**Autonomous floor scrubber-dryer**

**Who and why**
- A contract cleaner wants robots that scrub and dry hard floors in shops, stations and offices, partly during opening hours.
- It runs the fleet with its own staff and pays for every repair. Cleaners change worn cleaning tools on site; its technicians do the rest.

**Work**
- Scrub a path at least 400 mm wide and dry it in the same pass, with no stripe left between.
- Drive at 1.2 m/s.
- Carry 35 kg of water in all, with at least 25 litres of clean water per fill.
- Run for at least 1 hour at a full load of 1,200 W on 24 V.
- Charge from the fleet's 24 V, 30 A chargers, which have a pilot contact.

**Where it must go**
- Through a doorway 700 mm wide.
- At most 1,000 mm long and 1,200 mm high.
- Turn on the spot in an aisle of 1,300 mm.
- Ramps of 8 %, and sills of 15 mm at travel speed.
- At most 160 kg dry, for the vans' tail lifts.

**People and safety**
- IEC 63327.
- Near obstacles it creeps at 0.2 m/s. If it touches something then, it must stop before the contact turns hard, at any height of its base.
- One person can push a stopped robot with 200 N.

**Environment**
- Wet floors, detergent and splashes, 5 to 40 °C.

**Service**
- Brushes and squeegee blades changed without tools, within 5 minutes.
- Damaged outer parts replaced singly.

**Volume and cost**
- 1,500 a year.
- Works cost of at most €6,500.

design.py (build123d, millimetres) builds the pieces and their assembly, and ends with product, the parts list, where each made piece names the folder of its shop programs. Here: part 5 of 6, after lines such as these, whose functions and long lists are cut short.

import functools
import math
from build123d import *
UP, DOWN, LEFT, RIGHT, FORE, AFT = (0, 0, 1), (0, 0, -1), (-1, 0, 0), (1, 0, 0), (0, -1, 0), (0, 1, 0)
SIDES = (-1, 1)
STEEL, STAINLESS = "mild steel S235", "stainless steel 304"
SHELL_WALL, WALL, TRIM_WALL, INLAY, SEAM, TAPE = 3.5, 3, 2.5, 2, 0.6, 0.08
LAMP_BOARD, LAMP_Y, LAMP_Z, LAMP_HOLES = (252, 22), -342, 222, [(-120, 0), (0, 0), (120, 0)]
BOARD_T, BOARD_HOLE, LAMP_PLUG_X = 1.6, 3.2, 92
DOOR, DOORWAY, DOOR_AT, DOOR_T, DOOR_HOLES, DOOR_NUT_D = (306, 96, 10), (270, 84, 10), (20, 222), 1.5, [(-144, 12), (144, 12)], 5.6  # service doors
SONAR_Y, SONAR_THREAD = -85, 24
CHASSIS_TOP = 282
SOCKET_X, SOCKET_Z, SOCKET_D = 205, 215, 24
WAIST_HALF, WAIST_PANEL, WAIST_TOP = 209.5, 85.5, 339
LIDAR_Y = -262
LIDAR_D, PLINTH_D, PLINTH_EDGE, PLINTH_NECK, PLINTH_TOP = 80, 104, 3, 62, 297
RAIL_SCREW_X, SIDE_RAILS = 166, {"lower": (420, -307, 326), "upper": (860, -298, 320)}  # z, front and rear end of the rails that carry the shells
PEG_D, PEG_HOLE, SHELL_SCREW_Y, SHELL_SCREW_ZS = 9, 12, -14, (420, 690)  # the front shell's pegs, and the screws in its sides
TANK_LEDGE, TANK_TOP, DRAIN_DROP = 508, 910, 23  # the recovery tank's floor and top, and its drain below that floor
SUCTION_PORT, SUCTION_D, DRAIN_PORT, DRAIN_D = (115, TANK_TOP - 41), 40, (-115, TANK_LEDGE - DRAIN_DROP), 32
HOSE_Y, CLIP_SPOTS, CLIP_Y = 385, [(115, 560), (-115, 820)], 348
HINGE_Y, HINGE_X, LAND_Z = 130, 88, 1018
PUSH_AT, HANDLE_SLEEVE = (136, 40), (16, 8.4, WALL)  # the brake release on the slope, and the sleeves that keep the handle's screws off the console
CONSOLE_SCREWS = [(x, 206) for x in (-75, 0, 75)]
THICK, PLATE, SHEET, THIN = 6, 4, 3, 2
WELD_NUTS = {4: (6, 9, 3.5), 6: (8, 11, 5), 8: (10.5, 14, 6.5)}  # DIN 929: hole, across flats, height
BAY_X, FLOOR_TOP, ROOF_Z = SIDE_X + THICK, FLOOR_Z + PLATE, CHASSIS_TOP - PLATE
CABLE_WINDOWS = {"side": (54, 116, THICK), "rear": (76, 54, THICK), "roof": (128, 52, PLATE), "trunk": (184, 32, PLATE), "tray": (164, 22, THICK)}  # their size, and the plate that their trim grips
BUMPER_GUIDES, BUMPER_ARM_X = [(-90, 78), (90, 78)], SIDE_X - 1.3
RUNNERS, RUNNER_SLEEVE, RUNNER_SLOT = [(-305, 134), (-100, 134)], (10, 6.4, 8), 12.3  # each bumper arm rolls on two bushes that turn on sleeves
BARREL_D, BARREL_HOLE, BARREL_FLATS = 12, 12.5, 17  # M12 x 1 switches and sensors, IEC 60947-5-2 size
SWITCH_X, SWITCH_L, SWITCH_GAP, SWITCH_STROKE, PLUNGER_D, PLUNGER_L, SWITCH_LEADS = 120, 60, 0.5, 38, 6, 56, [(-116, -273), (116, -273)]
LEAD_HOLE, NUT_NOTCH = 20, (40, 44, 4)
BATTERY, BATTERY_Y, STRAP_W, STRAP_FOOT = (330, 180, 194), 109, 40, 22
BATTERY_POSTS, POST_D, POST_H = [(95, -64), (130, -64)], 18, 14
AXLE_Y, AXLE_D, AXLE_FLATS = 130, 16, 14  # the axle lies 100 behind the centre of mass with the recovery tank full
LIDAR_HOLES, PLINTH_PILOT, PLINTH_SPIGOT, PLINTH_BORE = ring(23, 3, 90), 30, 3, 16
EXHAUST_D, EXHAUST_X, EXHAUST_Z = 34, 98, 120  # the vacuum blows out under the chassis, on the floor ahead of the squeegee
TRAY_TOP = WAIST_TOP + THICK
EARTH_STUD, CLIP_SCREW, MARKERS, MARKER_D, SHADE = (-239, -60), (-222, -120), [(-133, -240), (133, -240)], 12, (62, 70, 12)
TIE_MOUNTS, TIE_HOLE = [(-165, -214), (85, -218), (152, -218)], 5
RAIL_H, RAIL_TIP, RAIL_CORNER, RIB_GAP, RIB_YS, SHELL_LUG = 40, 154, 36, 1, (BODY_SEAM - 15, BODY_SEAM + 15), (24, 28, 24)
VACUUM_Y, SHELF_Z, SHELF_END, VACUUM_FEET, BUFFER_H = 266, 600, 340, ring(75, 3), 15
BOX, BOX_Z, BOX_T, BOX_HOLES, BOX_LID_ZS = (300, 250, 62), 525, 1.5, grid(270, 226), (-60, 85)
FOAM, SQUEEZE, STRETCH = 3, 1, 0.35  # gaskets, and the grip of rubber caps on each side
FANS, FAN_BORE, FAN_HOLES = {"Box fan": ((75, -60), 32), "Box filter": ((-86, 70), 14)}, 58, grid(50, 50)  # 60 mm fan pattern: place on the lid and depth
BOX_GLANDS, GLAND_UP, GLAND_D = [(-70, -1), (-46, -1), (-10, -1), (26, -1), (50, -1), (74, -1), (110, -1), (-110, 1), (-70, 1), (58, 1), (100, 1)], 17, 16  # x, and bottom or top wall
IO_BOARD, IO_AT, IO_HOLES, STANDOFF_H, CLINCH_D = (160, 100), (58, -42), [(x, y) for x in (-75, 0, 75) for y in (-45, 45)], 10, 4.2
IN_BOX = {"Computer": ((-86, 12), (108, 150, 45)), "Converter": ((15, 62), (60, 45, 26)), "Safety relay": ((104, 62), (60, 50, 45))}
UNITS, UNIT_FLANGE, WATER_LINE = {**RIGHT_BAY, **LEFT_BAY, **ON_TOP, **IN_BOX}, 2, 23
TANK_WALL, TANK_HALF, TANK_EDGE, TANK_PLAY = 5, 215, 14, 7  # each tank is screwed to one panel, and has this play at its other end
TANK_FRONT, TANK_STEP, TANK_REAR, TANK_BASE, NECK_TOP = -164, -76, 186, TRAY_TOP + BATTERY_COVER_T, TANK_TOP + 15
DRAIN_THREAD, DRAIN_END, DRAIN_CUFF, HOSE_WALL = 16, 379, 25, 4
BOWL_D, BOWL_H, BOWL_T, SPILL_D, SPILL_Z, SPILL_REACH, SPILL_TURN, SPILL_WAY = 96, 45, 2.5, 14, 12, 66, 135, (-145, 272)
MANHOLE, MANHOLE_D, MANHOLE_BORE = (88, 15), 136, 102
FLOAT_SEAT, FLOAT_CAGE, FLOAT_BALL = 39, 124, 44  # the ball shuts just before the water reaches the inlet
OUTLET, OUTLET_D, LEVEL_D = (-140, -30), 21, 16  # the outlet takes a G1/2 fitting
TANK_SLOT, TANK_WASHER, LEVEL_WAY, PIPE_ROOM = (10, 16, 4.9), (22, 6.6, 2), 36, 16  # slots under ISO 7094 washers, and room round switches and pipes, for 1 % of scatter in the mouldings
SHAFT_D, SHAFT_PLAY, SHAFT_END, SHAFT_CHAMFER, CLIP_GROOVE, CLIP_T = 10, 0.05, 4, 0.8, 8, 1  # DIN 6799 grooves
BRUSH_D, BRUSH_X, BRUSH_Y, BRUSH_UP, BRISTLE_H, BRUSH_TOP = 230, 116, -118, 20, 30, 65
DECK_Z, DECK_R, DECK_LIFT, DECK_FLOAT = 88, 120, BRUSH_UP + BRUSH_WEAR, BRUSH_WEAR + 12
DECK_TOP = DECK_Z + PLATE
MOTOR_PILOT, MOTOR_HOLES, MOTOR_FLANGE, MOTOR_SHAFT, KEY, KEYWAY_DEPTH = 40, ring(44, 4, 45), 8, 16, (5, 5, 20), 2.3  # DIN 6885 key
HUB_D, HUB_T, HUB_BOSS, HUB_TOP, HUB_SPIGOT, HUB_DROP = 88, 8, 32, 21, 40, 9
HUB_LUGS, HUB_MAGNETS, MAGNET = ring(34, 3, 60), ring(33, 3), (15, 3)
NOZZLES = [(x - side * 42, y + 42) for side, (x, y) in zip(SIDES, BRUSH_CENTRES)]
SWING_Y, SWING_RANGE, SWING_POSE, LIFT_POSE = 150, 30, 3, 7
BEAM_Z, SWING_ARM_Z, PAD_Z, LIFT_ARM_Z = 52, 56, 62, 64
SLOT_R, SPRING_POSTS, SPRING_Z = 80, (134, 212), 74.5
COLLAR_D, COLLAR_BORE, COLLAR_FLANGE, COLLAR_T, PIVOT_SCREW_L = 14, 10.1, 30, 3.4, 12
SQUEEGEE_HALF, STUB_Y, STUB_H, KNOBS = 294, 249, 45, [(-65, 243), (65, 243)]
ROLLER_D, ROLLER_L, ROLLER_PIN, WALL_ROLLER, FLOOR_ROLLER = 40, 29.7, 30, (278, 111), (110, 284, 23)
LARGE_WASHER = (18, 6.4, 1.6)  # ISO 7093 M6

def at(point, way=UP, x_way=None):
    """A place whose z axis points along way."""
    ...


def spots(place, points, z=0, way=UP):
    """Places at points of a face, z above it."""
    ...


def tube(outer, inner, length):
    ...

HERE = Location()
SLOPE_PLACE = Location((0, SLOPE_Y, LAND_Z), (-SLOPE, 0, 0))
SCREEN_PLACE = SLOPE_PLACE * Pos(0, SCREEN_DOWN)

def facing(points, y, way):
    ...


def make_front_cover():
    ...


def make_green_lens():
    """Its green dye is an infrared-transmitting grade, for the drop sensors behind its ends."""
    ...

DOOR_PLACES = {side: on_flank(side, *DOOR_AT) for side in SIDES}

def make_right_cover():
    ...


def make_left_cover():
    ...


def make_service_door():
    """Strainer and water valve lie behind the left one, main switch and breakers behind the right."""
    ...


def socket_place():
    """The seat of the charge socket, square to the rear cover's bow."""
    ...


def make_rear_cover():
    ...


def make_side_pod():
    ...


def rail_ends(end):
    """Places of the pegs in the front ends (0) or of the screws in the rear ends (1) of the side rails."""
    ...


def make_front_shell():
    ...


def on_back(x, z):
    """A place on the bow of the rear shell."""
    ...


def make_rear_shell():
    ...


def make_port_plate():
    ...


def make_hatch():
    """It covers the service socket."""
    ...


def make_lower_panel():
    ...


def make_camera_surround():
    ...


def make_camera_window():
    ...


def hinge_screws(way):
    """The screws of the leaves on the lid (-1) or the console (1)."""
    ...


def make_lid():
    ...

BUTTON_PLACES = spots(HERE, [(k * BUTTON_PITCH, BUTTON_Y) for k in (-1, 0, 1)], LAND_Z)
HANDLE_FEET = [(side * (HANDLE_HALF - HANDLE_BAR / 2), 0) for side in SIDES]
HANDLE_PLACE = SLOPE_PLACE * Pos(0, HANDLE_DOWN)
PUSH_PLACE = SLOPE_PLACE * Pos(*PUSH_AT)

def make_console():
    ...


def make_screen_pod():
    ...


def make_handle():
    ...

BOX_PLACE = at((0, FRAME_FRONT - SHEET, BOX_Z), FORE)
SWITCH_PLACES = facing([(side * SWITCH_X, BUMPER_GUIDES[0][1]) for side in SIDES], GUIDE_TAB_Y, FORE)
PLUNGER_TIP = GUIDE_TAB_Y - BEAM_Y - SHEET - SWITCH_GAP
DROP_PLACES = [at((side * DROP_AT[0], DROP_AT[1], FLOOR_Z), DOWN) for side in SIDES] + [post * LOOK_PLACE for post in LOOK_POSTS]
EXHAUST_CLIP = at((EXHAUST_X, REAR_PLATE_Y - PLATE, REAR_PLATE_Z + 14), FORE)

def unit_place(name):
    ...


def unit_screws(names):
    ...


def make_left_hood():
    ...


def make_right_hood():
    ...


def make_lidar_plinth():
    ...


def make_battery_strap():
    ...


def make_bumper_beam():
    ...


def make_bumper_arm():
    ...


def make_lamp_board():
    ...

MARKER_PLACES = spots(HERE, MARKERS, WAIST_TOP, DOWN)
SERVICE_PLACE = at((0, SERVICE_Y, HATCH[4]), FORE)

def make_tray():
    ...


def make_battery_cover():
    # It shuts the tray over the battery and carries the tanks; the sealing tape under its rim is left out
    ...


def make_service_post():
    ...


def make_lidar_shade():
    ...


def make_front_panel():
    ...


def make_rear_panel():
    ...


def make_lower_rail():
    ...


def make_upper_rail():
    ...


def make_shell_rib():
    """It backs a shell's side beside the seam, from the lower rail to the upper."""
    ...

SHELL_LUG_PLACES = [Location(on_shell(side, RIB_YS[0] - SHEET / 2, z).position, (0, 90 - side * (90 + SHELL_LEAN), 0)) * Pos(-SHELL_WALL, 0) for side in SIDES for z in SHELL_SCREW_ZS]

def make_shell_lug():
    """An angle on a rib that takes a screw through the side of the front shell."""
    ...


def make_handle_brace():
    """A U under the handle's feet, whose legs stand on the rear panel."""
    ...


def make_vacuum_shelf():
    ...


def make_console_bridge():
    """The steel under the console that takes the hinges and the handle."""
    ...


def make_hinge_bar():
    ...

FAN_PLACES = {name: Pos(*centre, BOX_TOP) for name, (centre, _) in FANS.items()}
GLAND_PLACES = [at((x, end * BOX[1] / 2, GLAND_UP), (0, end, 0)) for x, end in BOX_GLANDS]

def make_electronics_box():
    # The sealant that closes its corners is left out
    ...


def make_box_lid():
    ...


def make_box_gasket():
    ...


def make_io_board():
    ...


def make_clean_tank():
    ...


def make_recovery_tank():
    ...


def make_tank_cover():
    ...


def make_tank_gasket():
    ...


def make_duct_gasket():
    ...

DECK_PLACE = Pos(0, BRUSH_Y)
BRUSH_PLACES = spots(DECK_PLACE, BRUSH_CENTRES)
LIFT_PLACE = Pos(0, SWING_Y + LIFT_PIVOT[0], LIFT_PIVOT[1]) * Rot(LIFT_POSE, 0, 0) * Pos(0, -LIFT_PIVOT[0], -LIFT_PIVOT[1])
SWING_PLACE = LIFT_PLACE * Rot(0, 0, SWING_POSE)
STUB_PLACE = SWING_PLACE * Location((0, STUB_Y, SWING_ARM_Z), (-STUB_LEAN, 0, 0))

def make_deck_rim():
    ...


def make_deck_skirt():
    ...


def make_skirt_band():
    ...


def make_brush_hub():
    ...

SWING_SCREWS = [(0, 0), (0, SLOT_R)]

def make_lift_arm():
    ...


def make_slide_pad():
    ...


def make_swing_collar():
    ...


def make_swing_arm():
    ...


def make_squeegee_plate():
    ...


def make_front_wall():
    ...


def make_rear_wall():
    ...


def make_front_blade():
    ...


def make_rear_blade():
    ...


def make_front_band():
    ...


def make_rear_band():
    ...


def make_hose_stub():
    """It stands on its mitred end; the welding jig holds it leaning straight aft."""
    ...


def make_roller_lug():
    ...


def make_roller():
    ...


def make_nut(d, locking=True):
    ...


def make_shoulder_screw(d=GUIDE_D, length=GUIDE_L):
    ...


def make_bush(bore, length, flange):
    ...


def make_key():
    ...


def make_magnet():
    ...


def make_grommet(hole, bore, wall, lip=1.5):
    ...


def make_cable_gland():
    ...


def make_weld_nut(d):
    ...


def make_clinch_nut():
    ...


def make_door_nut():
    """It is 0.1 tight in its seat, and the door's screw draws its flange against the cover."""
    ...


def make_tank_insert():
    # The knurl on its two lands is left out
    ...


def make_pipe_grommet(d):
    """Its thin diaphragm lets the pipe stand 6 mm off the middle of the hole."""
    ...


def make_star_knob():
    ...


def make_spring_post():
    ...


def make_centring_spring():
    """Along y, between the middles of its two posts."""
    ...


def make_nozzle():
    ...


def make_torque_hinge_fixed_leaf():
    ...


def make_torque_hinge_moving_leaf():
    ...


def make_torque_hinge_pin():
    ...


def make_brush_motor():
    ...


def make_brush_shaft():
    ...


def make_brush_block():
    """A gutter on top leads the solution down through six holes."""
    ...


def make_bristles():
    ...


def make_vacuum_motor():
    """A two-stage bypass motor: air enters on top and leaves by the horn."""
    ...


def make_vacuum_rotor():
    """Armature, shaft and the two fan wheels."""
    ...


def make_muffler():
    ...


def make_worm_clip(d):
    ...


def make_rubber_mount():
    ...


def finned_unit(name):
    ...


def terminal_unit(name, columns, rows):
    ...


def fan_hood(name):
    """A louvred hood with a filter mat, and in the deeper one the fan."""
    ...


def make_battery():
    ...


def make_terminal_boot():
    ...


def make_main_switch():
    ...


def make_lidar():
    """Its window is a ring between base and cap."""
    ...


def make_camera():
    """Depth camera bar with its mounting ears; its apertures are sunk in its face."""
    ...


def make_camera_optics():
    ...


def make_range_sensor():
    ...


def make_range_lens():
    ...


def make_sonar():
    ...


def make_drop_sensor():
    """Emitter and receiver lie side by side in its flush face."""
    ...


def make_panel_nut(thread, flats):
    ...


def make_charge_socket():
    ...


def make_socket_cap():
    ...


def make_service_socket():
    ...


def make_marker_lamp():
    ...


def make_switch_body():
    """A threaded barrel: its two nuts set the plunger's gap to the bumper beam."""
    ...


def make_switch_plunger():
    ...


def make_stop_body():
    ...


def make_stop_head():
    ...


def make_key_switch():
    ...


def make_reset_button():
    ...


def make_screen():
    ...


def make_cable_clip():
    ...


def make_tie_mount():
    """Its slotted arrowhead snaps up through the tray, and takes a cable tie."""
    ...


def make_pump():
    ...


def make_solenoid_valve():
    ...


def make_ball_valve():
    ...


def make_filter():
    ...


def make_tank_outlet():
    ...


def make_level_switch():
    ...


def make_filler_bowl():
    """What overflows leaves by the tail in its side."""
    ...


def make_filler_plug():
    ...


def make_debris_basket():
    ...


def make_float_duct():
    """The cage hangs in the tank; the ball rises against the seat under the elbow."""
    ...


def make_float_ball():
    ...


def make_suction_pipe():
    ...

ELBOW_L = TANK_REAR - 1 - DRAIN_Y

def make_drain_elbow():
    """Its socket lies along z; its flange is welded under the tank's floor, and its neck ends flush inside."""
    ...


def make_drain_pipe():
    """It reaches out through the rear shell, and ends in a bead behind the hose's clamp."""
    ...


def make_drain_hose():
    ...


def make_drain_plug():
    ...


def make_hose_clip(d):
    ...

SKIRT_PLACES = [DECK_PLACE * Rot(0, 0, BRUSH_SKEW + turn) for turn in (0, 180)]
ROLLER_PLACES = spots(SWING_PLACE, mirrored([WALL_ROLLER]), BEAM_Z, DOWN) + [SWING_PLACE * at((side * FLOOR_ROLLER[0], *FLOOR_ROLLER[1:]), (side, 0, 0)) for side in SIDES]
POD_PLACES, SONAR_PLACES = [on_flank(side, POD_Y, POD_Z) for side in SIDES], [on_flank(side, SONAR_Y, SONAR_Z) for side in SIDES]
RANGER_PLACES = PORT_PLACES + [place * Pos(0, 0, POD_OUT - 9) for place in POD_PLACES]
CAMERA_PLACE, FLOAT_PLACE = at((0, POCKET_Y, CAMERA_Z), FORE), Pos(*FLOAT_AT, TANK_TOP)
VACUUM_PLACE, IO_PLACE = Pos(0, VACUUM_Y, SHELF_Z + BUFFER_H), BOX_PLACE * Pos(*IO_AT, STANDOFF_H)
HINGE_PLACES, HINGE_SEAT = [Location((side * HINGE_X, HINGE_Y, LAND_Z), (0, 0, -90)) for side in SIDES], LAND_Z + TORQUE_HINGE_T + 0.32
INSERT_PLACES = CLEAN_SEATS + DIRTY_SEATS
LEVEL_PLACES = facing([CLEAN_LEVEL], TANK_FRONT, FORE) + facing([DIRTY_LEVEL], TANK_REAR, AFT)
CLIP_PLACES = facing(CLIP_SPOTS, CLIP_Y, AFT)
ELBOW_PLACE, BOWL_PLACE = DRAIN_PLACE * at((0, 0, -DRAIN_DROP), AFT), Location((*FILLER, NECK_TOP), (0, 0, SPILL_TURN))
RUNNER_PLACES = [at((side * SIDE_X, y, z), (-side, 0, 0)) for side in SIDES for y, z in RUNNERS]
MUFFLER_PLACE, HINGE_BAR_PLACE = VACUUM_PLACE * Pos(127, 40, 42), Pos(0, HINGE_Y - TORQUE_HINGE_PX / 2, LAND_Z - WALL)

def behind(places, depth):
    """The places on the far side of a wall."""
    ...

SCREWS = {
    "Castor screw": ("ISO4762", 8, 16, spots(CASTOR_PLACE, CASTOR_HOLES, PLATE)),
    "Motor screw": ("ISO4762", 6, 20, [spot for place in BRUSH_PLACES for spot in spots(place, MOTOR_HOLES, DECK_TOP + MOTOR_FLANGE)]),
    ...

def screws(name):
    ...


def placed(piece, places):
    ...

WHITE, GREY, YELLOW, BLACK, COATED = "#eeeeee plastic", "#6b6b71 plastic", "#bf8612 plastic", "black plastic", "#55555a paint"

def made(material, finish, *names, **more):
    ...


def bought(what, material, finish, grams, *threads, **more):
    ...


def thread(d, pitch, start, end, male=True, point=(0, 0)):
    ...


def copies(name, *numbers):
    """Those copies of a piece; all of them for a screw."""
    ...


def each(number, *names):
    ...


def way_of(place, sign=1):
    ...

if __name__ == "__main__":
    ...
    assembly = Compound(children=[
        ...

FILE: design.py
        *placed(make_deck_rim(), SKIRT_PLACES),  # Deck rim
        *placed(make_deck_skirt(), SKIRT_PLACES),  # Deck skirt
        *placed(make_skirt_band(), SKIRT_PLACES),  # Skirt band
        *placed(make_nozzle(), spots(DECK_PLACE, NOZZLES, DECK_TOP)),  # Nozzle
        *placed(make_nut(8), spots(DECK_PLACE, NOZZLES, DECK_Z, DOWN)),  # Nozzle nut
        *placed(make_nut(6), behind(SCREWS["Motor screw"][3], MOTOR_FLANGE + PLATE)),  # Motor nut
        *placed(make_brush_motor(), [place * Pos(0, 0, DECK_TOP) for place in BRUSH_PLACES]),  # Brush motor
        *placed(make_brush_shaft(), [place * Pos(0, 0, DECK_TOP) for place in BRUSH_PLACES]),  # Brush motor shaft
        *placed(make_key(), [place * Pos(0, 0, BRUSH_TOP + (HUB_TOP - HUB_DROP + 1) / 2) for place in BRUSH_PLACES]),  # Key
        *placed(make_brush_hub(), [place * Pos(0, 0, BRUSH_TOP) for place in BRUSH_PLACES]),  # Brush hub
        *placed(tube(22, 6.6, 2), [place * Pos(0, 0, BRUSH_TOP - HUB_DROP - 2) for place in BRUSH_PLACES]),  # Hub washer
        *placed(make_magnet(), [spot for place in BRUSH_PLACES for spot in spots(place, HUB_MAGNETS, BRUSH_TOP)]),  # Magnet
        *placed(make_brush_block(), [place * Pos(0, 0, BRUSH_TOP) for place in BRUSH_PLACES]),  # Brush block
        *placed(make_bristles(), [place * Pos(0, 0, BRUSH_UP) for place in BRUSH_PLACES]),  # Bristles
        LIFT_PLACE * make_lift_arm(),  # Lift arm-1
        LIFT_PLACE * make_slide_pad(),  # Slide pad-1
        *placed(make_swing_collar(), spots(LIFT_PLACE, SWING_SCREWS, LIFT_ARM_Z - PIVOT_SCREW_L + COLLAR_T)),  # Swing collar
        *placed(make_shoulder_screw(SHAFT_D, PIVOT_SCREW_L), spots(LIFT_PLACE, SWING_SCREWS, LIFT_ARM_Z, DOWN)),  # Swing screw
        *placed(make_nut(8), [*spots(LIFT_PLACE, SWING_SCREWS, LIFT_ARM_Z + SHEET), Pos(*EARTH_STUD, TRAY_TOP)]),  # Large lock nut
        *placed(make_spring_post(), [LIFT_PLACE * Pos(0, SPRING_POSTS[0], LIFT_ARM_Z + SHEET), SWING_PLACE * Pos(0, SPRING_POSTS[1], PAD_Z)]),  # Spring post
        LIFT_PLACE * Location((0, SPRING_POSTS[0], SPRING_Z), (0, 0, SWING_POSE * SPRING_POSTS[1] / (SPRING_POSTS[1] - SPRING_POSTS[0]))) * make_centring_spring(),  # Centring spring-1
        SWING_PLACE * make_swing_arm(),  # Swing arm-1
        SWING_PLACE * make_squeegee_plate(),  # Squeegee plate-1
        SWING_PLACE * make_front_wall(),  # Front wall-1
        SWING_PLACE * make_rear_wall(),  # Rear wall-1
        SWING_PLACE * make_front_blade(),  # Front blade-1
        SWING_PLACE * make_rear_blade(),  # Rear blade-1
        SWING_PLACE * make_front_band(),  # Front band-1
        SWING_PLACE * make_rear_band(),  # Rear band-1
        STUB_PLACE * make_hose_stub(),  # Hose stub-1
        *placed(make_roller_lug(), [SWING_PLACE * Pos(side * (FLOOR_ROLLER[0] - PLATE / 2), *FLOOR_ROLLER[1:]) for side in SIDES]),  # Roller lug
        *placed(make_roller(), [place * Pos(0, 0, (ROLLER_PIN - ROLLER_L) / 2) for place in ROLLER_PLACES]),  # Roller
        *placed(make_star_knob(), spots(SWING_PLACE, KNOBS, PAD_Z)),  # Star knob
        *placed(make_weld_nut(6), spots(SWING_PLACE, KNOBS, BEAM_Z, DOWN)),  # Knob nut
        Pos(0, BATTERY_Y, FLOOR_TOP) * make_battery(),  # Battery-1
        Pos(0, BATTERY_Y, CHASSIS_TOP) * make_battery_strap(),  # Battery strap-1
        unit_place("Wheel drive") * finned_unit("Wheel drive"),  # Wheel drive-1
        unit_place("Tool drive") * finned_unit("Tool drive"),  # Tool drive-1
        unit_place("Breaker block") * terminal_unit("Breaker block", 3, 2),  # Breaker block-1
        unit_place("Contactor") * terminal_unit("Contactor", 2, 2),  # Contactor-1
        unit_place("Main switch") * make_main_switch(),  # Main switch-1
        unit_place("Charge relay") * terminal_unit("Charge relay", 3, 2),  # Charge relay-1
        unit_place("Power relay") * terminal_unit("Power relay", 2, 2),  # Power relay-1
        unit_place("Release battery") * terminal_unit("Release battery", 2, 1),  # Release battery-1
        *placed(make_terminal_boot(), spots(Pos(0, BATTERY_Y), BATTERY_POSTS, FLOOR_TOP + BATTERY[2])),  # Terminal boot
        unit_place("Terminal strip") * terminal_unit("Terminal strip", 12, 2),  # Terminal strip-1
        unit_place("Pump") * make_pump(),  # Pump-1
        unit_place("Solenoid valve") * make_solenoid_valve(),  # Solenoid valve-1
        unit_place("Ball valve") * make_ball_valve(),  # Ball valve-1
        unit_place("Filter") * make_filter(),  # Filter-1
        Pos(0, LIDAR_Y, CHASSIS_TOP) * make_lidar_plinth(),  # Lidar plinth-1
        Pos(0, LIDAR_Y, PLINTH_TOP) * make_lidar(),  # Lidar-1
        Pos(0, LIDAR_Y, PLINTH_TOP + 19) * tube(LIDAR_D, LIDAR_D - 6, 12),  # Lidar window-1
        *placed(make_switch_body(), SWITCH_PLACES),  # Bumper switch
        *placed(make_switch_plunger(), SWITCH_PLACES),  # Switch plunger
        *placed(make_drop_sensor(), DROP_PLACES),  # Drop sensor
        DROP_PLACES[2] * make_left_hood(),  # Left hood-1
        DROP_PLACES[3] * make_right_hood(),  # Right hood-1
        *placed(make_panel_nut(BARREL_D, BARREL_FLATS), behind(DROP_PLACES[:2], PLATE) + behind(DROP_PLACES[2:], THIN) + behind(SWITCH_PLACES, PLATE) + SWITCH_PLACES),  # Barrel nut
        HERE * make_bumper_beam(),  # Bumper beam-1
        *placed(make_bumper_arm(), [Pos(side * (BUMPER_ARM_X - THICK / 2), 0) for side in SIDES]),  # Bumper arm
        *placed(tube(*RUNNER_SLEEVE), RUNNER_PLACES),  # Runner sleeve
        *placed(make_bush(SHAFT_D, 7, 18), behind(RUNNER_PLACES, -1)),  # Runner bush
        *placed(tube(*LARGE_WASHER), [place * Pos(0, 0, RUNNER_SLEEVE[2]) for place in RUNNER_PLACES]),  # Runner washer
        *placed(make_nut(6), [place * Pos(0, 0, RUNNER_SLEEVE[2] + LARGE_WASHER[2]) for place in RUNNER_PLACES]),  # Runner nut
        HERE * make_front_cover(),  # Front cover-1
        HERE * make_green_lens(),  # Green lens-1
        at((0, LAMP_Y + BOARD_T, LAMP_Z), FORE) * make_lamp_board(),  # Lamp board-1
        HERE * make_left_cover(),  # Left cover-1
        HERE * make_right_cover(),  # Right cover-1
        HERE * make_rear_cover(),  # Rear cover-1
        *placed(make_service_door(), DOOR_PLACES.values()),  # Service door
        *placed(make_door_nut(), behind(SCREWS["Door screw"][3], DOOR_T + WALL)),  # Door nut
        *placed(make_side_pod(), POD_PLACES),  # Side pod
        *placed(make_range_sensor(), RANGER_PLACES),  # Range sensor
        *placed(make_range_lens(), RANGER_PLACES),  # Range lens
        *placed(make_sonar(), SONAR_PLACES),  # Sonar
        socket_place() * make_charge_socket(),  # Charge socket-1
        socket_place() * make_socket_cap(),  # Socket cap-1
        *placed(make_panel_nut(SONAR_THREAD, 30), behind(SONAR_PLACES, WALL) + behind([socket_place()], WALL + 0.1)),  # Sensor nut
        HERE * make_tray(),  # Tray-1
        Pos(0, LIDAR_Y, WAIST_TOP) * make_lidar_shade(),  # Lidar shade-1
        MARKER_PLACES[0] * make_marker_lamp(),  # Red marker-1
        MARKER_PLACES[1] * make_marker_lamp(),  # White marker-1
        *placed(make_panel_nut(MARKER_D, 17), behind(MARKER_PLACES, THICK)),  # Marker nut
        Location((*CLIP_SCREW, TRAY_TOP), (0, 0, 180)) * make_cable_clip(),  # Cable clip-1
        *placed(make_tie_mount(), spots(HERE, TIE_MOUNTS, WAIST_TOP, DOWN)),  # Tie mount
        Pos(*SPILL_WAY, TRAY_TOP) * make_grommet(LEAD_HOLE, 15, THICK),  # Tray grommet-1
        HERE * make_battery_cover(),  # Battery cover-1
        HERE * make_service_post(),  # Service post-1
        SERVICE_PLACE * make_service_socket(),  # Service socket-1
        HERE * make_front_panel(),  # Front panel-1
        HERE * make_rear_panel(),  # Rear panel-1
        *placed(make_lower_rail(), [Location((0, 0, SIDE_RAILS["lower"][0]), (0, turn, 0)) for turn in (180, 0)]),  # Lower rail
        *placed(make_upper_rail(), [Location((0, 0, SIDE_RAILS["upper"][0]), (0, turn, 0)) for turn in (180, 0)]),  # Upper rail
        *placed(make_weld_nut(4), behind(rail_ends(1), WALL + SHEET)),  # Rail nut
        *placed(make_shell_rib(), [Location((0, y, 0), (0, 0, turn)) for turn in (180, 0) for y in RIB_YS]),  # Shell rib
        *placed(make_shell_lug(), SHELL_LUG_PLACES),  # Shell lug
        *placed(make_grommet(PEG_HOLE, PEG_D, SHEET), rail_ends(0)),  # Peg grommet
        SLOPE_PLACE * make_handle_brace(),  # Handle brace-1
        *placed(make_weld_nut(6), spots(HERE, CONSOLE_SCREWS, LAND_Z - WALL - 2 * SHEET, DOWN) + spots(HERE, hinge_screws(1), LAND_Z - WALL - SHEET, DOWN)),  # Console nut
        HERE * make_vacuum_shelf(),  # Vacuum shelf-1
        *placed(make_rubber_mount(), spots(VACUUM_PLACE, VACUUM_FEET, -BUFFER_H)),  # Rubber mount
        *placed(make_nut(4), spots(VACUUM_PLACE, VACUUM_FEET, -BUFFER_H - SHEET, DOWN)),  # Mount nut
        VACUUM_PLACE * make_vacuum_motor(),  # Vacuum motor-1
        VACUUM_PLACE * make_vacuum_rotor(),  # Vacuum fan-1
        MUFFLER_PLACE * make_muffler(),  # Muffler-1
        MUFFLER_PLACE * at((-52, 0, 0), RIGHT) * make_worm_clip(42),  # Muffler clip-1
        EXHAUST_CLIP * make_hose_clip(EXHAUST_D),  # Exhaust clip-1
        BOX_PLACE * make_electronics_box(),  # Electronics box-1
        BOX_PLACE * Pos(0, 0, BOX[2] - SQUEEZE) * make_box_gasket(),  # Box gasket-1
        BOX_PLACE * make_box_lid(),  # Box lid-1
        BOX_PLACE * FAN_PLACES["Box fan"] * fan_hood("Box fan"),  # Box fan-1
        BOX_PLACE * FAN_PLACES["Box filter"] * fan_hood("Box filter"),  # Box filter-1
        *placed(make_grommet(GLAND_D, 12, BOX_T), [BOX_PLACE * place for place in GLAND_PLACES[:7]]),  # Grommet
        *placed(make_cable_gland(), [BOX_PLACE * place for place in GLAND_PLACES[7:]]),  # Cable gland
        *placed(make_panel_nut(GLAND_D, 20), behind([BOX_PLACE * place for place in GLAND_PLACES[7:]], BOX_T)),  # Gland nut
        *placed(tube(CLINCH_D, 3, STANDOFF_H), spots(IO_PLACE, IO_HOLES, -STANDOFF_H)),  # Standoff
        *placed(make_clinch_nut(), behind(unit_screws(IN_BOX), UNIT_FLANGE + BOX_T) + behind(SCREWS["Box lid screw"][3], 2 * BOX_T)),  # Clinch nut
        IO_PLACE * make_io_board(),  # IO board-1
        unit_place("Computer") * finned_unit("Computer"),  # Computer-1
        unit_place("Converter") * finned_unit("Converter"),  # Converter-1
        unit_place("Safety relay") * terminal_unit("Safety relay", 6, 2),  # Safety relay-1
        HERE * make_clean_tank(),  # Clean tank-1
        HERE * make_recovery_tank(),  # Recovery tank-1
        *placed(make_tank_insert(), INSERT_PLACES),  # Tank insert
        *placed(tube(*TANK_WASHER), [place * Pos(0, 0, 1 + SHEET) for place in INSERT_PLACES[:4]]),  # Tank washer
        at((*OUTLET, TANK_BASE), DOWN) * make_tank_outlet(),  # Tank outlet-1
        *placed(make_level_switch(), LEVEL_PLACES),  # Level switch
        *placed(make_grommet(LEVEL_D + 0.8, 11.3, TANK_WALL, 0.8), LEVEL_PLACES),  # Level seal
        BOWL_PLACE * make_filler_bowl(),  # Filler bowl-1
        BOWL_PLACE * Pos(0, 0, BOWL_T) * make_filler_plug(),  # Filler plug-1
        Pos(*MANHOLE, NECK_TOP) * make_debris_basket(),  # Debris basket-1
        Pos(*MANHOLE, NECK_TOP) * make_tank_gasket(),  # Tank gasket-1
        Pos(*MANHOLE, NECK_TOP + FOAM - SQUEEZE) * make_tank_cover(),  # Tank cover-1
        FLOAT_PLACE * make_duct_gasket(),  # Duct gasket-1
        FLOAT_PLACE * make_float_duct(),  # Float duct-1
        FLOAT_PLACE * Pos(0, 0, FLOAT_BALL / 2 - FLOAT_CAGE) * make_float_ball(),  # Float ball-1
        facing([SUCTION_PORT], TANK_REAR, AFT)[0] * make_grommet(SUCTION_D + 5.9, SUCTION_D - 0.9, TANK_WALL, 0.8),  # Suction seal-1
        ELBOW_PLACE * make_drain_elbow(),  # Drain elbow-1
        ELBOW_PLACE * Pos(0, 0, ELBOW_L - DRAIN_THREAD) * make_drain_pipe(),  # Drain pipe-1
        facing([DRAIN_PORT], DRAIN_END - DRAIN_CUFF + 5, AFT)[0] * Rot(0, 0, 180) * make_worm_clip(DRAIN_D + 2 * HOSE_WALL),  # Drain clamp-1
        Pos(SUCTION_PORT[0], HOSE_Y, SUCTION_PORT[1]) * make_suction_pipe(),  # Suction pipe-1
        Pos(DRAIN_PORT[0], HOSE_Y, DRAIN_PORT[1]) * make_drain_hose(),  # Drain hose-1
        Pos(DRAIN_PORT[0], HOSE_Y, TANK_TOP) * make_drain_plug(),  # Drain plug-1
        CLIP_PLACES[0] * make_hose_clip(SUCTION_D),  # Suction hose clip-1
        CLIP_PLACES[1] * make_hose_clip(DRAIN_D + 2 * HOSE_WALL),  # Drain hose clip-1
        *placed(make_nut(4), behind(CLIP_PLACES, WALL)),  # Clip nut
        HERE * make_front_shell(),  # Front shell-1
        HERE * make_rear_shell(),  # Rear shell-1
        on_back(*SUCTION_PORT) * make_pipe_grommet(SUCTION_D),  # Suction grommet-1
        on_back(*DRAIN_PORT) * make_pipe_grommet(DRAIN_D),  # Drain grommet-1
        HERE * make_port_plate(),  # Port plate-1
        HERE * make_hatch(),  # Hatch-1
        HERE * make_lower_panel(),  # Lower panel-1
        HERE * make_camera_surround(),  # Camera surround-1
        HERE * make_camera_window(),  # Camera window-1
        CAMERA_PLACE * make_camera(),  # Camera-1
        CAMERA_PLACE * make_camera_optics(),  # Camera optics-1
        HERE * make_console(),  # Console-1
        HERE * make_console_bridge(),  # Console bridge-1
        *placed(tube(*LARGE_WASHER), spots(HERE, CONSOLE_SCREWS, LAND_Z)),  # Console washer
        SCREEN_PLACE * make_screen_pod(),  # Screen pod-1
        SCREEN_PLACE * make_screen(),  # Screen-1
        HANDLE_PLACE * make_handle(),  # Handle-1
        *placed(tube(*HANDLE_SLEEVE), spots(HANDLE_PLACE, HANDLE_FEET, -WALL)),  # Handle sleeve
        PUSH_PLACE * make_reset_button(),  # Release button-1
        BUTTON_PLACES[0] * make_key_switch(),  # Key switch-1
        BUTTON_PLACES[1] * make_stop_body(),  # Stop switch-1

        BUTTON_PLACES[1] * make_stop_head(),  # Stop button-1
        BUTTON_PLACES[2] * make_reset_button(),  # Reset button-1
        *placed(make_panel_nut(22, 26), behind([*BUTTON_PLACES, PUSH_PLACE], WALL) + behind([SERVICE_PLACE], PLATE)),  # Button nut
        HERE * make_lid(),  # Lid-1
        HINGE_BAR_PLACE * make_hinge_bar(),  # Hinge bar-1
        *placed(make_torque_hinge_fixed_leaf(), HINGE_PLACES),  # Hinge fixed leaf
        *placed(make_torque_hinge_moving_leaf(), HINGE_PLACES),  # Hinge moving leaf
        *placed(make_torque_hinge_pin(), HINGE_PLACES),  # Hinge pin
        *screws("Castor screw"),  # Castor screw
        *screws("Motor screw"),  # Motor screw
        *screws("Hub screw"),  # Hub screw
        *screws("Drive lug"),  # Drive lug
        *screws("Skirt screw"),  # Skirt screw
        *screws("Blade screw"),  # Blade screw
        *screws("Door screw"),  # Door screw
        *screws("Battery cover screw"),  # Battery cover screw
        *screws("Fan screw"),  # Fan screw
        *screws("Unit screw"),  # Unit screw
        *screws("Strap screw"),  # Strap screw
        *screws("Lidar screw"),  # Lidar screw
        *screws("Waist screw"),  # Waist screw
        *screws("Lamp board screw"),  # Lamp board screw
        *screws("Runner screw"),  # Runner screw
        *screws("Sensor post screw"),  # Sensor post screw
        *screws("Exhaust clip screw"),  # Exhaust clip screw
        *screws("Bumper screw"),  # Bumper screw
        *screws("Port screw"),  # Port screw
        *screws("Pod sensor screw"),  # Pod sensor screw
        *screws("Pod screw"),  # Pod screw
        *screws("Cover screw"),  # Cover screw
        *screws("Rear cover screw"),  # Rear cover screw
        *screws("Stay screw"),  # Stay screw
        *screws("Tray screw"),  # Tray screw
        *screws("Earth stud"),  # Earth stud
        *screws("Cable clip screw"),  # Cable clip screw
        *screws("Shade screw"),  # Shade screw
        *screws("Vacuum screw"),  # Vacuum screw
        *screws("Box screw"),  # Box screw
        *screws("Electronics screw"),  # Electronics screw
        *screws("Box lid screw"),  # Box lid screw
        *screws("Tank screw"),  # Tank screw
        *screws("Duct screw"),  # Duct screw
        *screws("Camera screw"),  # Camera screw
        *screws("Panel screw"),  # Panel screw
        *screws("Front shell screw"),  # Front shell screw
        *screws("Rear shell screw"),  # Rear shell screw
        *screws("Seam screw"),  # Seam screw
        *screws("Hose clip screw"),  # Hose clip screw
        *screws("Screen screw"),  # Screen screw
        *screws("Screen pod screw"),  # Screen pod screw
        *screws("Handle screw"),  # Handle screw
        *screws("Console screw"),  # Console screw
        *screws("Lid screw"),  # Lid screw
        *screws("Hinge screw"),  # Hinge screw
    ])

    HUB_MOTOR = "brushless hub servo motor 24 V 300 W, 15 N m, 23 N m peak, 200 rpm, 6004 bearings, 4096-line encoder, spring brake, IP65, tyre 172 x 64"
    FRONT_CASTOR, REAR_CASTOR = "swivel castor, plate 77 x 67, 75 x 25 polyurethane, trail 25, 90 kg", "stem castor, grooved round stem 12 x 120, 50 x 26 grey rubber, 60 kg"
    ACTUATOR, GEARMOTOR = "electric linear actuator 24 V 1.5 A, 500 N, 10 mm/s, stroke 40, adjustable end switches, IP65", "planetary gear motor 24 V 200 W, 12 to 1, 270 rpm, 5.5 N m, IP65"
    BRUSH, LIDAR, RANGER, CAMERA = "disc brush 230 with steel centre ring", "2D lidar 12 V 4 W, 25 m", "time-of-flight range sensor 5 V 0.3 W", "depth camera bar 5 V 3 W, USB"
    SWITCH, FLOAT, HINGE = "plunger switch M12 x 1, 2 NC, opens after 1 mm, stroke 38, IP67", "float shut-off with cage and 38 mm elbow", "torque hinge 60 x 60, left, 3 N m, for M6"
    STOP, VACUUM = "emergency stop button 22 mm, 32 mm head, twist release, 2 NC", "two-stage tangential bypass vacuum motor 24 V 350 W, 16000 rpm, 12 kPa"
    WHEEL_FIXED, WHEEL_MOVING = ("Wheel axle", "Wheel stator", "Wheel brake", "Wheel encoder"), ("Wheel seal", "Wheel rotor", "Wheel shell", "Wheel cover", "Tyre")
    HANDS = ((1, "left"), (2, "right"))
    STUB_END = STUB_PLACE * Pos(0, 0, STUB_H)
    SQUEEGEE_UP, SQUEEGEE_DOWN = way_of(LIFT_PLACE), way_of(LIFT_PLACE, -1)
    TUBE = dict(finish="#7fb2d9 plastic")
    NUT_SEATS = {"Waist channel-1": (copies("Tray nut", 4, 5, 6), DOWN), "Waist channel-2": (copies("Tray nut", 1, 2, 3), DOWN), "Rear panel-1": (copies("Console nut", 1, 2, 3), DOWN),
                 "Console bridge-1": (copies("Console nut", 4, 5, 6, 7), DOWN), "Squeegee plate-1": (copies("Knob nut", 1, 2), SQUEEGEE_DOWN),
                 **{rail: (each(k, "Rail nut"), FORE) for k, rail in enumerate(copies("Lower rail", 1, 2) + copies("Upper rail", 1, 2), 1)}}

    product = {
        "name": "Autonomous floor scrubber-dryer",
        "yearly": 1500,
        "pieces": {
            **made(STEEL, COATED, "Floor plate", "Left plate", "Right plate", "Nose plate", "Rear plate", "Top plate", "Link post", "Pivot lug", "Front stay", "Cover stay", "Waist channel", "Waist wall",
                   "Actuator clevis", "Castor bracket", "Sensor post", "Battery strap", "Bumper beam", "Bumper arm", "Console bridge", "Hinge bar", "Left mudguard", "Right mudguard"),
            **made(STEEL, "#47474b paint", "Bulkhead"),
            **made(STEEL, "#8e8e90 paint", "Tray", "Front panel", "Rear panel", "Lower rail", "Upper rail", "Vacuum shelf", "Shell rib", "Shell lug", "Service post", "Handle brace"),
            **made(STAINLESS, "stainless steel", "Lift link", "Deck carrier", "Deck plate", "Deck rim", "Skirt band", "Lift arm", "Swing arm", "Squeegee plate", "Front wall", "Rear wall", "Front band",
                   "Rear band", "Hose stub", "Roller lug", "Guide spring", "Castor spring", "Bumper spring"),
            **made("stainless steel 303", "stainless steel", "Link shaft", "Eye pin"),
            **made("aluminium 5052-H32", "aluminium", "Electronics box", "Box lid", "Battery cover"),
            **made("aluminium 5052-H32", "#6b6b71 paint", "Service door"),
            **made("aluminium 6061-T6", "aluminium", "Brush hub"),
            **made("aluminium 6061-T6", COATED, "Lidar plinth"),
            **made("aluminium A356", "#9c9c9c paint", "Handle"),
            **made("acetal (POM)", BLACK, "Slide pad", "Swing collar", "Lidar shade", "Guide bush"),
            **made("acetal (POM)", "#c3c1d6 plastic", "Roller"),
            **made("rubber NR", "#b5504e rubber", "Front blade"),
            **made("rubber NR", "#b9b6ba rubber", "Rear blade", "Deck skirt"),
            **made("rubber EPDM", "black rubber", "Left hood", "Right hood"),
            **made("foam", "black rubber", "Tank gasket", "Duct gasket", "Box gasket"),
            **made("HDPE", "#dfe6ea plastic", "Clean tank"),
            **made("HDPE", "#566470 plastic", "Recovery tank"),
            **made("copolyester", "clear", "Tank cover"),
            **made("PC", "#14452f plastic", "Green lens"),
            **made("PC", "#262626 clear", "Camera window"),
            **made("PC-ABS", GREY, "Front cover"),
            **made("PC-ABS", YELLOW, "Lower panel", "Camera surround"),
            **made("ABS", GREY, "Left cover", "Right cover", "Rear cover"),
            **made("ABS", "#414143 plastic", "Side pod"),
            **made("ABS", WHITE, "Front shell", "Rear shell", "Port plate", "Hatch"),
            **made("ABS", "#ffffff plastic", "Lid"),
            **made("ABS", "#9c9c9c plastic", "Console"),
            **made("ABS", "#cccccc plastic", "Screen pod"),
            **made("FR4", "green", "IO board", "Lamp board"),
            **{name: {"bought": f"{standard} {'' if standard == 'TAPPING' else 'M'}{d}x{length}", "finish": "blackened steel" if name in ("Waist screw", "Bumper screw", "Shade screw") else "stainless steel"}
               for name, (standard, d, length, _) in SCREWS.items() if standard != "DIN653"},
            **{name: bought("knurled thumb screw DIN 653 M4 x 10, A2", "stainless steel", "stainless steel", 6.4, thread(4, 0.7, 0, -10)) for name in ("Blade screw", "Door screw")},
            "Wheel axle": bought(HUB_MOTOR, "steel", "zinc steel", 190, thread(AXLE_D, 1.5, -2, -18)),
            "Wheel stator": bought(HUB_MOTOR, "electrical steel and copper", "copper", 1900),
            "Wheel brake": bought(HUB_MOTOR, "steel", "blackened steel", 250),
            "Wheel encoder": bought(HUB_MOTOR, "FR4", "green plastic", 20),
            "Wheel bearing inner ring": bought(HUB_MOTOR, "bearing steel", "steel", 28),
            "Wheel bearing outer ring": bought(HUB_MOTOR, "bearing steel", "steel", 41),
            "Wheel seal": bought(HUB_MOTOR, "rubber NBR", "black rubber", 6),
            "Wheel rotor": bought(HUB_MOTOR, "steel and magnets", "steel", 380),
            "Wheel shell": bought(HUB_MOTOR, "steel and aluminium", "aluminium", 1150),
            "Wheel cover": bought(HUB_MOTOR, "aluminium", "aluminium", 220),
            "Tyre": bought(HUB_MOTOR, "rubber", "#d9d9d9 rubber", 600),
            "Castor plate": bought(FRONT_CASTOR, "zinc steel", "zinc steel", 153),
            "Castor fork": bought(FRONT_CASTOR, "zinc steel", "zinc steel", 194),
            "Castor wheel": bought(FRONT_CASTOR, "pa6", "#c4c4c8 plastic", 40),
            "Castor tread": bought(FRONT_CASTOR, "polyurethane", "#d6951c plastic", 58),
            "Rear castor stem": bought(REAR_CASTOR, "zinc steel", "zinc steel", 172),
            "Rear castor fork": bought(REAR_CASTOR, "zinc steel", "zinc steel", 200),
            "Rear castor wheel": bought(REAR_CASTOR, "pa6", "#6f6668 plastic", 15),
            "Rear castor tread": bought(REAR_CASTOR, "rubber", "#bcbcbc rubber", 36),
            "Axle nut": {"bought": "ISO4035 M16x1.5", "finish": "stainless steel"},
            "Stem bush": bought("flanged plain bush 12 x 14 x 5, flange 20, plastic", "filled pa6 with solid lubricant", "dark grey plastic", 0.5),
            "Stem clip": {"bought": "DIN6799 10", "finish": "stainless steel"},
            "Stem washer": {"bought": "ISO7089 M12", "finish": "stainless steel"},
            **{name: {"bought": "ISO7040 M8", "finish": "stainless steel"} for name in ("Large lock nut", "Castor plate nut", "Nozzle nut")},
            **{name: {"bought": "ISO7040 M6", "finish": "stainless steel"} for name in ("Lock nut", "Motor nut", "Runner nut")},
            **{name: {"bought": "ISO10511 M4", "finish": "stainless steel"} for name in ("Clip nut", "Mount nut")},
            **{name: bought(f"hexagon weld nut DIN 929 M{d}, {material}", material, material, grams, thread(d, pitch, WELD_NUTS[d][2], -0.1 * WELD_NUTS[d][0], False)) for name, d, pitch, material, grams in
               (("Tray nut", 8, 1.25, "steel", 6.4), ("Console nut", 6, 1, "steel", 3.1), ("Rail nut", 4, 0.7, "steel", 1.6), ("Knob nut", 6, 1, "stainless steel", 3.1))},
            **{f"{kind.title()} trim": bought(f"rubber edge channel for {grip} mm plate, cut to {2 * (width + height) - 14} mm", "rubber EPDM", "black rubber", round(0.03 * (width + height), 1))
               for kind, (width, height, grip) in CABLE_WINDOWS.items()},
            "E-clip": {"bought": "DIN6799 8", "finish": "stainless steel"},
            "Magnet": {"bought": "MAGNET 15x3"},
            "Clinch nut": {"bought": "CLINCH M3"},
            "Standoff": {"bought": "STANDOFF M3x10"},
            **{name: bought("flanged plain bush 10 x 12 x 7, flange 18, plastic", "filled pa6 with solid lubricant", "dark grey plastic", 0.56) for name in ("Pivot bush", "Runner bush")},
            "Runner sleeve": bought("spacer sleeve 6.4 x 10 x 8, A2", "stainless steel", "stainless steel", 2.9),
            "Guide shim": bought("shim washer DIN 988 8 x 14 x 1, A2", "stainless steel", "stainless steel", 0.8),
            "Shoulder screw": bought("shoulder screw 8 x 30, M6, ISO 7379, A2", "stainless steel", "stainless steel", 19, thread(6, 1, -2.6, -11)),
            "Guide screw": bought("shoulder screw 8 x 50, M6, ISO 7379, A2", "stainless steel", "stainless steel", 27, thread(6, 1, -2.6, -11)),
            "Bumper guide": bought("shoulder screw 8 x 60, M6, ISO 7379, A2", "stainless steel", "stainless steel", 31, thread(6, 1, -2.6, -11)),
            "Swing screw": bought("shoulder screw 10 x 12, M8, ISO 7379, A2", "stainless steel", "stainless steel", 22, thread(8, 1.25, -2.8, -13)),
            "Key": bought("parallel key DIN 6885 A 5 x 5 x 20", "stainless steel", "stainless steel", 3.7),
            **{name: bought("large washer ISO 7094 M6, A2", "stainless steel", "stainless steel", 5.4) for name in ("Hub washer", "Tank washer")},
            **{name: bought("large washer ISO 7093 M6, A2", "stainless steel", "stainless steel", 2.8) for name in ("Console washer", "Runner washer")},
            "Spring post": bought("extension spring post M3, 16 high", "stainless steel", "stainless steel", 3.6, thread(3, 0.5, 0, -4)),
            "Centring spring": bought("extension spring 1.4 x 14, free length 54, 0.76 N/mm", "stainless spring steel", "stainless steel", 12, flexible=True),
            "Star knob": bought("star knob 32, M6x16 stainless stud, DIN 6336", "pa6, glass-filled", BLACK, 16, thread(6, 1, 0, -16)),
            "Sensor nut": bought("panel nut M24 x 1.5", "pa6", BLACK, 2, thread(SONAR_THREAD, 1.5, 0, 5, False)),
            "Button nut": bought("panel nut M22 x 1.5", "pa6", BLACK, 1.5, thread(22, 1.5, 0, 5, False)),
            "Barrel nut": bought("sensor nut M12 x 1", "brass", "chrome", 5.5, thread(BARREL_D, 1, 0, 5, False)),
            "Door nut": bought("flanged press-in insert M4 for plastics", "brass", "brass", 1.2, thread(4, 0.7, -WALL, 2, False)),
            "Handle sleeve": bought("spacer sleeve 8.4 x 16 x 3, A2", "stainless steel", "stainless steel", 3.4),
            "Cable gland": bought("cable gland M16 x 1.5 with multi-hole insert, IP68", "pa6", BLACK, 6, thread(GLAND_D, 1.5, 0, -8)),
            "Gland nut": bought("gland lock nut M16 x 1.5", "pa6", BLACK, 0.9, thread(GLAND_D, 1.5, 0, 5, False)),
            "Peg grommet": bought("rubber grommet 12 x 9 x 3", "rubber EPDM", "black rubber", 0.6),
            "Tray grommet": bought("rubber grommet 20 x 15 x 6", "rubber EPDM", "black rubber", 2),
            "Terminal boot": bought("battery terminal boot 18", "rubber EPDM", "black rubber", 4),
            "Socket cap": bought("push-on sealing cap 26", "rubber EPDM", "black rubber", 4),
            "Tie mount": bought("push-in cable tie mount 5", "pa6", "#d8d8de plastic", 0.4),
            "Grommet": bought("rubber grommet 16 x 12 x 1.5", "rubber EPDM", "black rubber", 1),  # its membrane, which closes round the cables, is left out
            "Floor grommet": bought("rubber grommet 20 x 15 x 4", "rubber EPDM", "black rubber", 1.5),
            "Cable clip": bought("nylon P-clip 5", "pa6", BLACK, 0.6),
            "Actuator housing": bought(ACTUATOR, "aluminium and zinc", "aluminium", 670),
            "Actuator rod": bought(ACTUATOR, "hard-chromed steel", "chrome", 215),
            "Brush motor": bought(GEARMOTOR, "steel", "black paint", 3300),
            "Brush motor shaft": bought(GEARMOTOR, "stainless steel", "stainless steel", 150, thread(6, 1, -35, -17, False)),
            "Brush block": bought(BRUSH, "PP and steel", BLACK, 600),
            "Bristles": bought(BRUSH, "PP bristles", "#e8e4d8 plastic", 280),
            "Nozzle": bought("bulkhead hose tail M8 for 6 mm hose", "brass", "brass", 10, thread(8, 1.25, 0, -14)),
            "Battery": bought("LiFePO4 battery 24 V 70 Ah, 100 A, with BMS protection, thermistor, CAN data socket and two carrying handles", "cells in a steel case", "#24456e paint", 18000),
            "Wheel drive": bought("dual servo drive 24 V, 2 x 15 A, 30 A peak, brake outputs with release input, safe torque off, forward-inhibit input, CANopen, IP65", "aluminium", "black paint", 600),
            "Tool drive": bought("three-channel DC motor drive 24 V, 3 x 30 A, soft start, enable input, CANopen, IP65", "aluminium", "aluminium", 450),
            "Breaker block": bought("covered DC distribution block 24 V: 80 A main fuse, booted push-to-reset breakers 40, 30, 30, 20, 15 and 2 A, minus bar, IP65", "PBT and copper", BLACK, 520),
            "Contactor": bought("DC contactor 100 A with mirror contact and precharge stage, coil 24 V 4 W, IP66", "PBT and copper", "grey plastic", 380),
            "Main switch": bought("rotary battery isolator switch 100 A, IP65", "PBT and copper", "#c0281e plastic", 120),
            "Power relay": bought("sealed power relay 40 A, coil 24 V 1.5 W", "PBT and copper", BLACK, 40),
            "Release battery": bought("LiFePO4 backup battery 24 V 0.6 Ah, with charger, blocking diode and 2 A fuse", "cells in a plastic case", BLACK, 220),
            "Charge relay": bought("sealed power relay 40 A with an NC auxiliary contact, coil 24 V 1.5 W", "PBT and copper", BLACK, 40),
            **{name: bought(what, "pa6", BLACK, grams, *[thread(4, 0.7, 0, 10, False, point) for point in FAN_HOLES]) for name, what, grams in
               (("Box fan", "filter fan 60 mm, 24 V 2 W, 15 m3/h, IP54", 95), ("Box filter", "outlet filter 60 mm, IP54", 30))},
            "Terminal strip": bought("plug-in terminal strip, 48 poles, 15 A", "pa6", "#3c8a4a plastic", 150),
            "Pump": bought("diaphragm pump 24 V 25 W, 2 l/min", "PP and steel", BLACK, 750),
            "Solenoid valve": bought("water solenoid valve 24 V 5 W, closed at rest, two outlets", "pa6", "white plastic", 130),
            "Ball valve": bought("three-way ball valve (run, shut, drain) with 6 mm tails, panel foot", "PP", "#2f62b5 plastic", 60),
            "Filter": bought("bowl strainer with 6 mm tails, 80 mesh", "PP", "grey plastic", 90),
            "Lidar": bought(LIDAR, "aluminium", "#4a4a4e paint", 260, *[thread(4, 0.7, 0, 9, False, point) for point in LIDAR_HOLES]),
            "Lidar window": bought(LIDAR, "PC", "#2f929c plastic", 10),
            "Bumper switch": bought(SWITCH, "brass", "chrome", 32, thread(BARREL_D, 1, PLUNGER_TIP - SWITCH_STROKE, PLUNGER_TIP - SWITCH_STROKE - SWITCH_L)),
            "Switch plunger": bought(SWITCH, "pbt", "red plastic", 1.5),
            "Range sensor": bought(RANGER, "PC", BLACK, 6),
            "Range lens": bought(RANGER, "glass", "#75622c plastic", 0.4),
            "Drop sensor": bought("multi-zone time-of-flight sensor 24 V 0.5 W, 45 degree field, RS-485, M12, IP67", "pbt", BLACK, 14, thread(BARREL_D, 1, -1, -30)),
            "Sonar": bought("ultrasonic range sensor 5 V 0.2 W, M24, IP67", "pbt", "#2c2c2e plastic", 28, thread(SONAR_THREAD, 1.5, -1, -26)),
            "Charge socket": bought("charge socket 24 V 30 A with pilot contact, M24, IP67", "pa6", BLACK, 40, thread(SOCKET_D, 1.5, -1, -28)),
            "Service socket": bought("RJ45 panel socket, M22", "pa6", BLACK, 18, thread(22, 1.5, -0.5, -30)),
            "Red marker": bought("LED marker lamp 24 V 0.5 W, red, M12 stem", "PC", "#d8505a plastic", 4, thread(MARKER_D, 1, -1, -12)),
            "White marker": bought("LED marker lamp 24 V 0.5 W, white, M12 stem", "PC", "#d8d8de plastic", 4, thread(MARKER_D, 1, -1, -12)),
            "Marker nut": bought("plastic lamp nut M12 x 1", "pa6", BLACK, 0.6, thread(MARKER_D, 1, 0, 5, False)),
            "Rubber mount": bought("rubber buffer 15 x 15, M4 stud and tapped hole", "steel and NR", "black paint", 7, thread(4, 0.7, 0, -10), thread(4, 0.7, BUFFER_H, BUFFER_H - 7, False)),
            "Vacuum motor": bought(VACUUM, "steel", "zinc steel", 1700),
            "Vacuum fan": bought(VACUUM, "steel, copper and aluminium", "aluminium", 600),
            "Muffler": bought("foam-lined exhaust muffler, 36 mm push-on socket", "PP", BLACK, 160),
            "Muffler clip": bought("worm-drive hose clip 32 to 50, band 9, DIN 3017", "stainless steel", "stainless steel", 15),
            "Computer": bought("fanless navigation computer 12 V 30 W with radio and inertial unit", "aluminium", "black paint", 1100),
            "Converter": bought("DC-DC converter 24 V to 12 V 6 A and 5 V 3 A", "aluminium", "aluminium", 140),
            "Safety relay": bought("configurable safety relay 24 V 2 W: two two-channel inputs, monitored and automatic reset, timed muting input, feedback loop, two groups of outputs", "pa6", "#e3c21b plastic", 190),
            "Tank insert": bought("closed-end flanged mould-in insert M6 for rotomoulding, knurled and grooved", "brass", "brass", 7.5, thread(6, 1, 1, -12, False)),
            "Tank outlet": bought("spin-weld tank outlet with 6 mm tail", "HDPE", "white plastic", 7),
            "Level switch": bought("side-entry float level switch, 12 mm stem", "PP", "white plastic", 14),
            "Level seal": bought("stem-to-tank seal, 12 mm in a 16 mm hole", "rubber EPDM", "black rubber", 1),
            "Filler bowl": bought("spin-weld filler bowl 96 with overflow tail", "HDPE", "white plastic", 45),
            "Filler plug": bought("vented filler plug 38", "rubber EPDM", "#2f62b5 rubber", 36),
            "Debris basket": bought("strainer basket 100 x 160, stainless mesh", "stainless steel", "stainless steel", 200),
            "Float duct": bought(FLOAT, "PP", BLACK, 95),
            "Float ball": bought(FLOAT, "PP", "white plastic", 9),
            "Suction seal": bought("pipe-to-tank seal for 40 mm pipe", "rubber EPDM", "black rubber", 4),
            "Drain elbow": bought("spin-weld tank elbow with M32 x 1.5 socket", "HDPE", "white plastic", 38, thread(DRAIN_D, 1.5, ELBOW_L, ELBOW_L - DRAIN_THREAD, False)),
            "Drain pipe": bought("long hose tail 32, M32 x 1.5", "PVC", BLACK, 80, thread(DRAIN_D, 1.5, DRAIN_THREAD + 4, 0)),  # sealed with thread tape
            "Drain clamp": bought("worm-drive hose clip 32 to 50, band 9, DIN 3017", "stainless steel", "stainless steel", 15),
            "Suction pipe": bought("PVC long-tail bend 40 x 2", "PVC", BLACK, 120),
            "Drain hose": bought("moulded drain hose 32 x 40", "rubber EPDM", "black rubber", 250),
            "Drain plug": bought("drain hose plug 32", "PP", "#c0281e plastic", 28),
            "Suction hose clip": bought("stand-off pipe clip 40", "PP", BLACK, 7),
            "Drain hose clip": bought("stand-off pipe clip 40", "PP", BLACK, 7),
            "Exhaust clip": bought("stand-off pipe clip 34", "PP", BLACK, 7),
            **{name: bought(f"diaphragm grommet for a {d} mm pipe in a {d + PIPE_ROOM} mm hole", "rubber EPDM", "black rubber", 6) for name, d in (("Suction grommet", SUCTION_D), ("Drain grommet", DRAIN_D))},
            "Camera": bought(CAMERA, "aluminium", "#1c1c1c paint", 240),
            "Camera optics": bought(CAMERA, "glass", "#4c4c50 plastic", 25),
            "Screen": bought("touch screen 7 inch, 12 V 5 W", "glass and steel", "#10141c plastic", 380),
            "Key switch": bought("key switch 22 mm, off, on and spring-return start, 2 NO", "zinc", "chrome", 50, thread(22, 1.5, -0.5, -14)),
            **{name: bought("push button 22 mm, momentary, 1 NO", "stainless steel", "stainless steel", 35, thread(22, 1.5, -0.5, -14)) for name in ("Reset button", "Release button")},
            "Stop switch": bought(STOP, "pa6", BLACK, 30, thread(22, 1.5, -0.5, -14)),
            "Stop button": bought(STOP, "pa6", "#93484c plastic", 9),
            "Hinge fixed leaf": bought(HINGE, "zinc die-cast", "black powder coated", 101.4),
            "Hinge moving leaf": bought(HINGE, "zinc die-cast", "black powder coated", 83),
            "Hinge pin": bought(HINGE, "stainless steel 303", "stainless steel", 23.4),
        },
        "bodies": {
            # The float ball, the level floats, the valve's lever, the box fan, the main switch, the key and the flush buttons move inside their units; they stand still with the frame
            # Link shafts and eye pins are free to turn in both their eyes; they are listed with their links and the frame
            "frame": ["Floor plate-1"],
            **{f"{hand} wheel": each(k, *WHEEL_MOVING) + copies("Wheel bearing outer ring", k, k + 2) for k, hand in HANDS},
            "castor fork": ["Castor fork-1"],
            "castor wheel": each(1, "Castor wheel", "Castor tread"),
            **{f"{hand} rear stem": each(k, "Rear castor stem", "Stem clip", "Stem washer", "Castor spring") for k, hand in HANDS},
            **{f"{hand} rear fork": each(k, "Rear castor fork") for k, hand in HANDS},
            **{f"{hand} rear wheel": each(k, "Rear castor wheel", "Rear castor tread") for k, hand in HANDS},
            "lower link": ["Lift link-1", *copies("Link shaft", 1, 3), *copies("E-clip", 1, 2, 5, 6)],
            "upper link": ["Lift link-2", *copies("Link shaft", 2, 4), *copies("E-clip", 3, 4, 7, 8)],
            "carrier": ["Deck carrier-1", *copies("Pivot bush", 5, 6, 7, 8), *copies("Guide bush", 1, 2, 3, 4)],
            "deck": ["Deck plate-1", *[name for k in (1, 2) for name in each(k, "Deck rim", "Deck skirt", "Skirt band", "Nozzle", "Nozzle nut", "Brush motor")], *copies("Motor screw"), *copies("Skirt screw"),
                     *copies("Motor nut", *range(1, 9)), *[name for k in (1, 2, 3, 4) for name in each(k, "Guide screw", "Lock nut", "Guide spring")]],
            **{f"{hand} brush": [*each(k, "Brush motor shaft", "Key", "Brush hub", "Hub washer", "Hub screw", "Brush block", "Bristles"),
                                 *[name for i in range(3) for name in each(3 * k - i, "Magnet", "Drive lug")]] for k, hand in HANDS},
            "deck actuator": ["Actuator housing-1"],
            "deck rod": ["Actuator rod-1"],
            "squeegee actuator": ["Actuator housing-2"],
            "squeegee rod": ["Actuator rod-2"],
            "lift arm": [*each(1, "Lift arm", "Slide pad", "Spring post", "Centring spring"), *copies("Link shaft", 5, 6), *copies("E-clip", 9, 10, 11, 12),
                         *[name for k in (1, 2) for name in each(k, "Swing collar", "Swing screw", "Large lock nut")]],
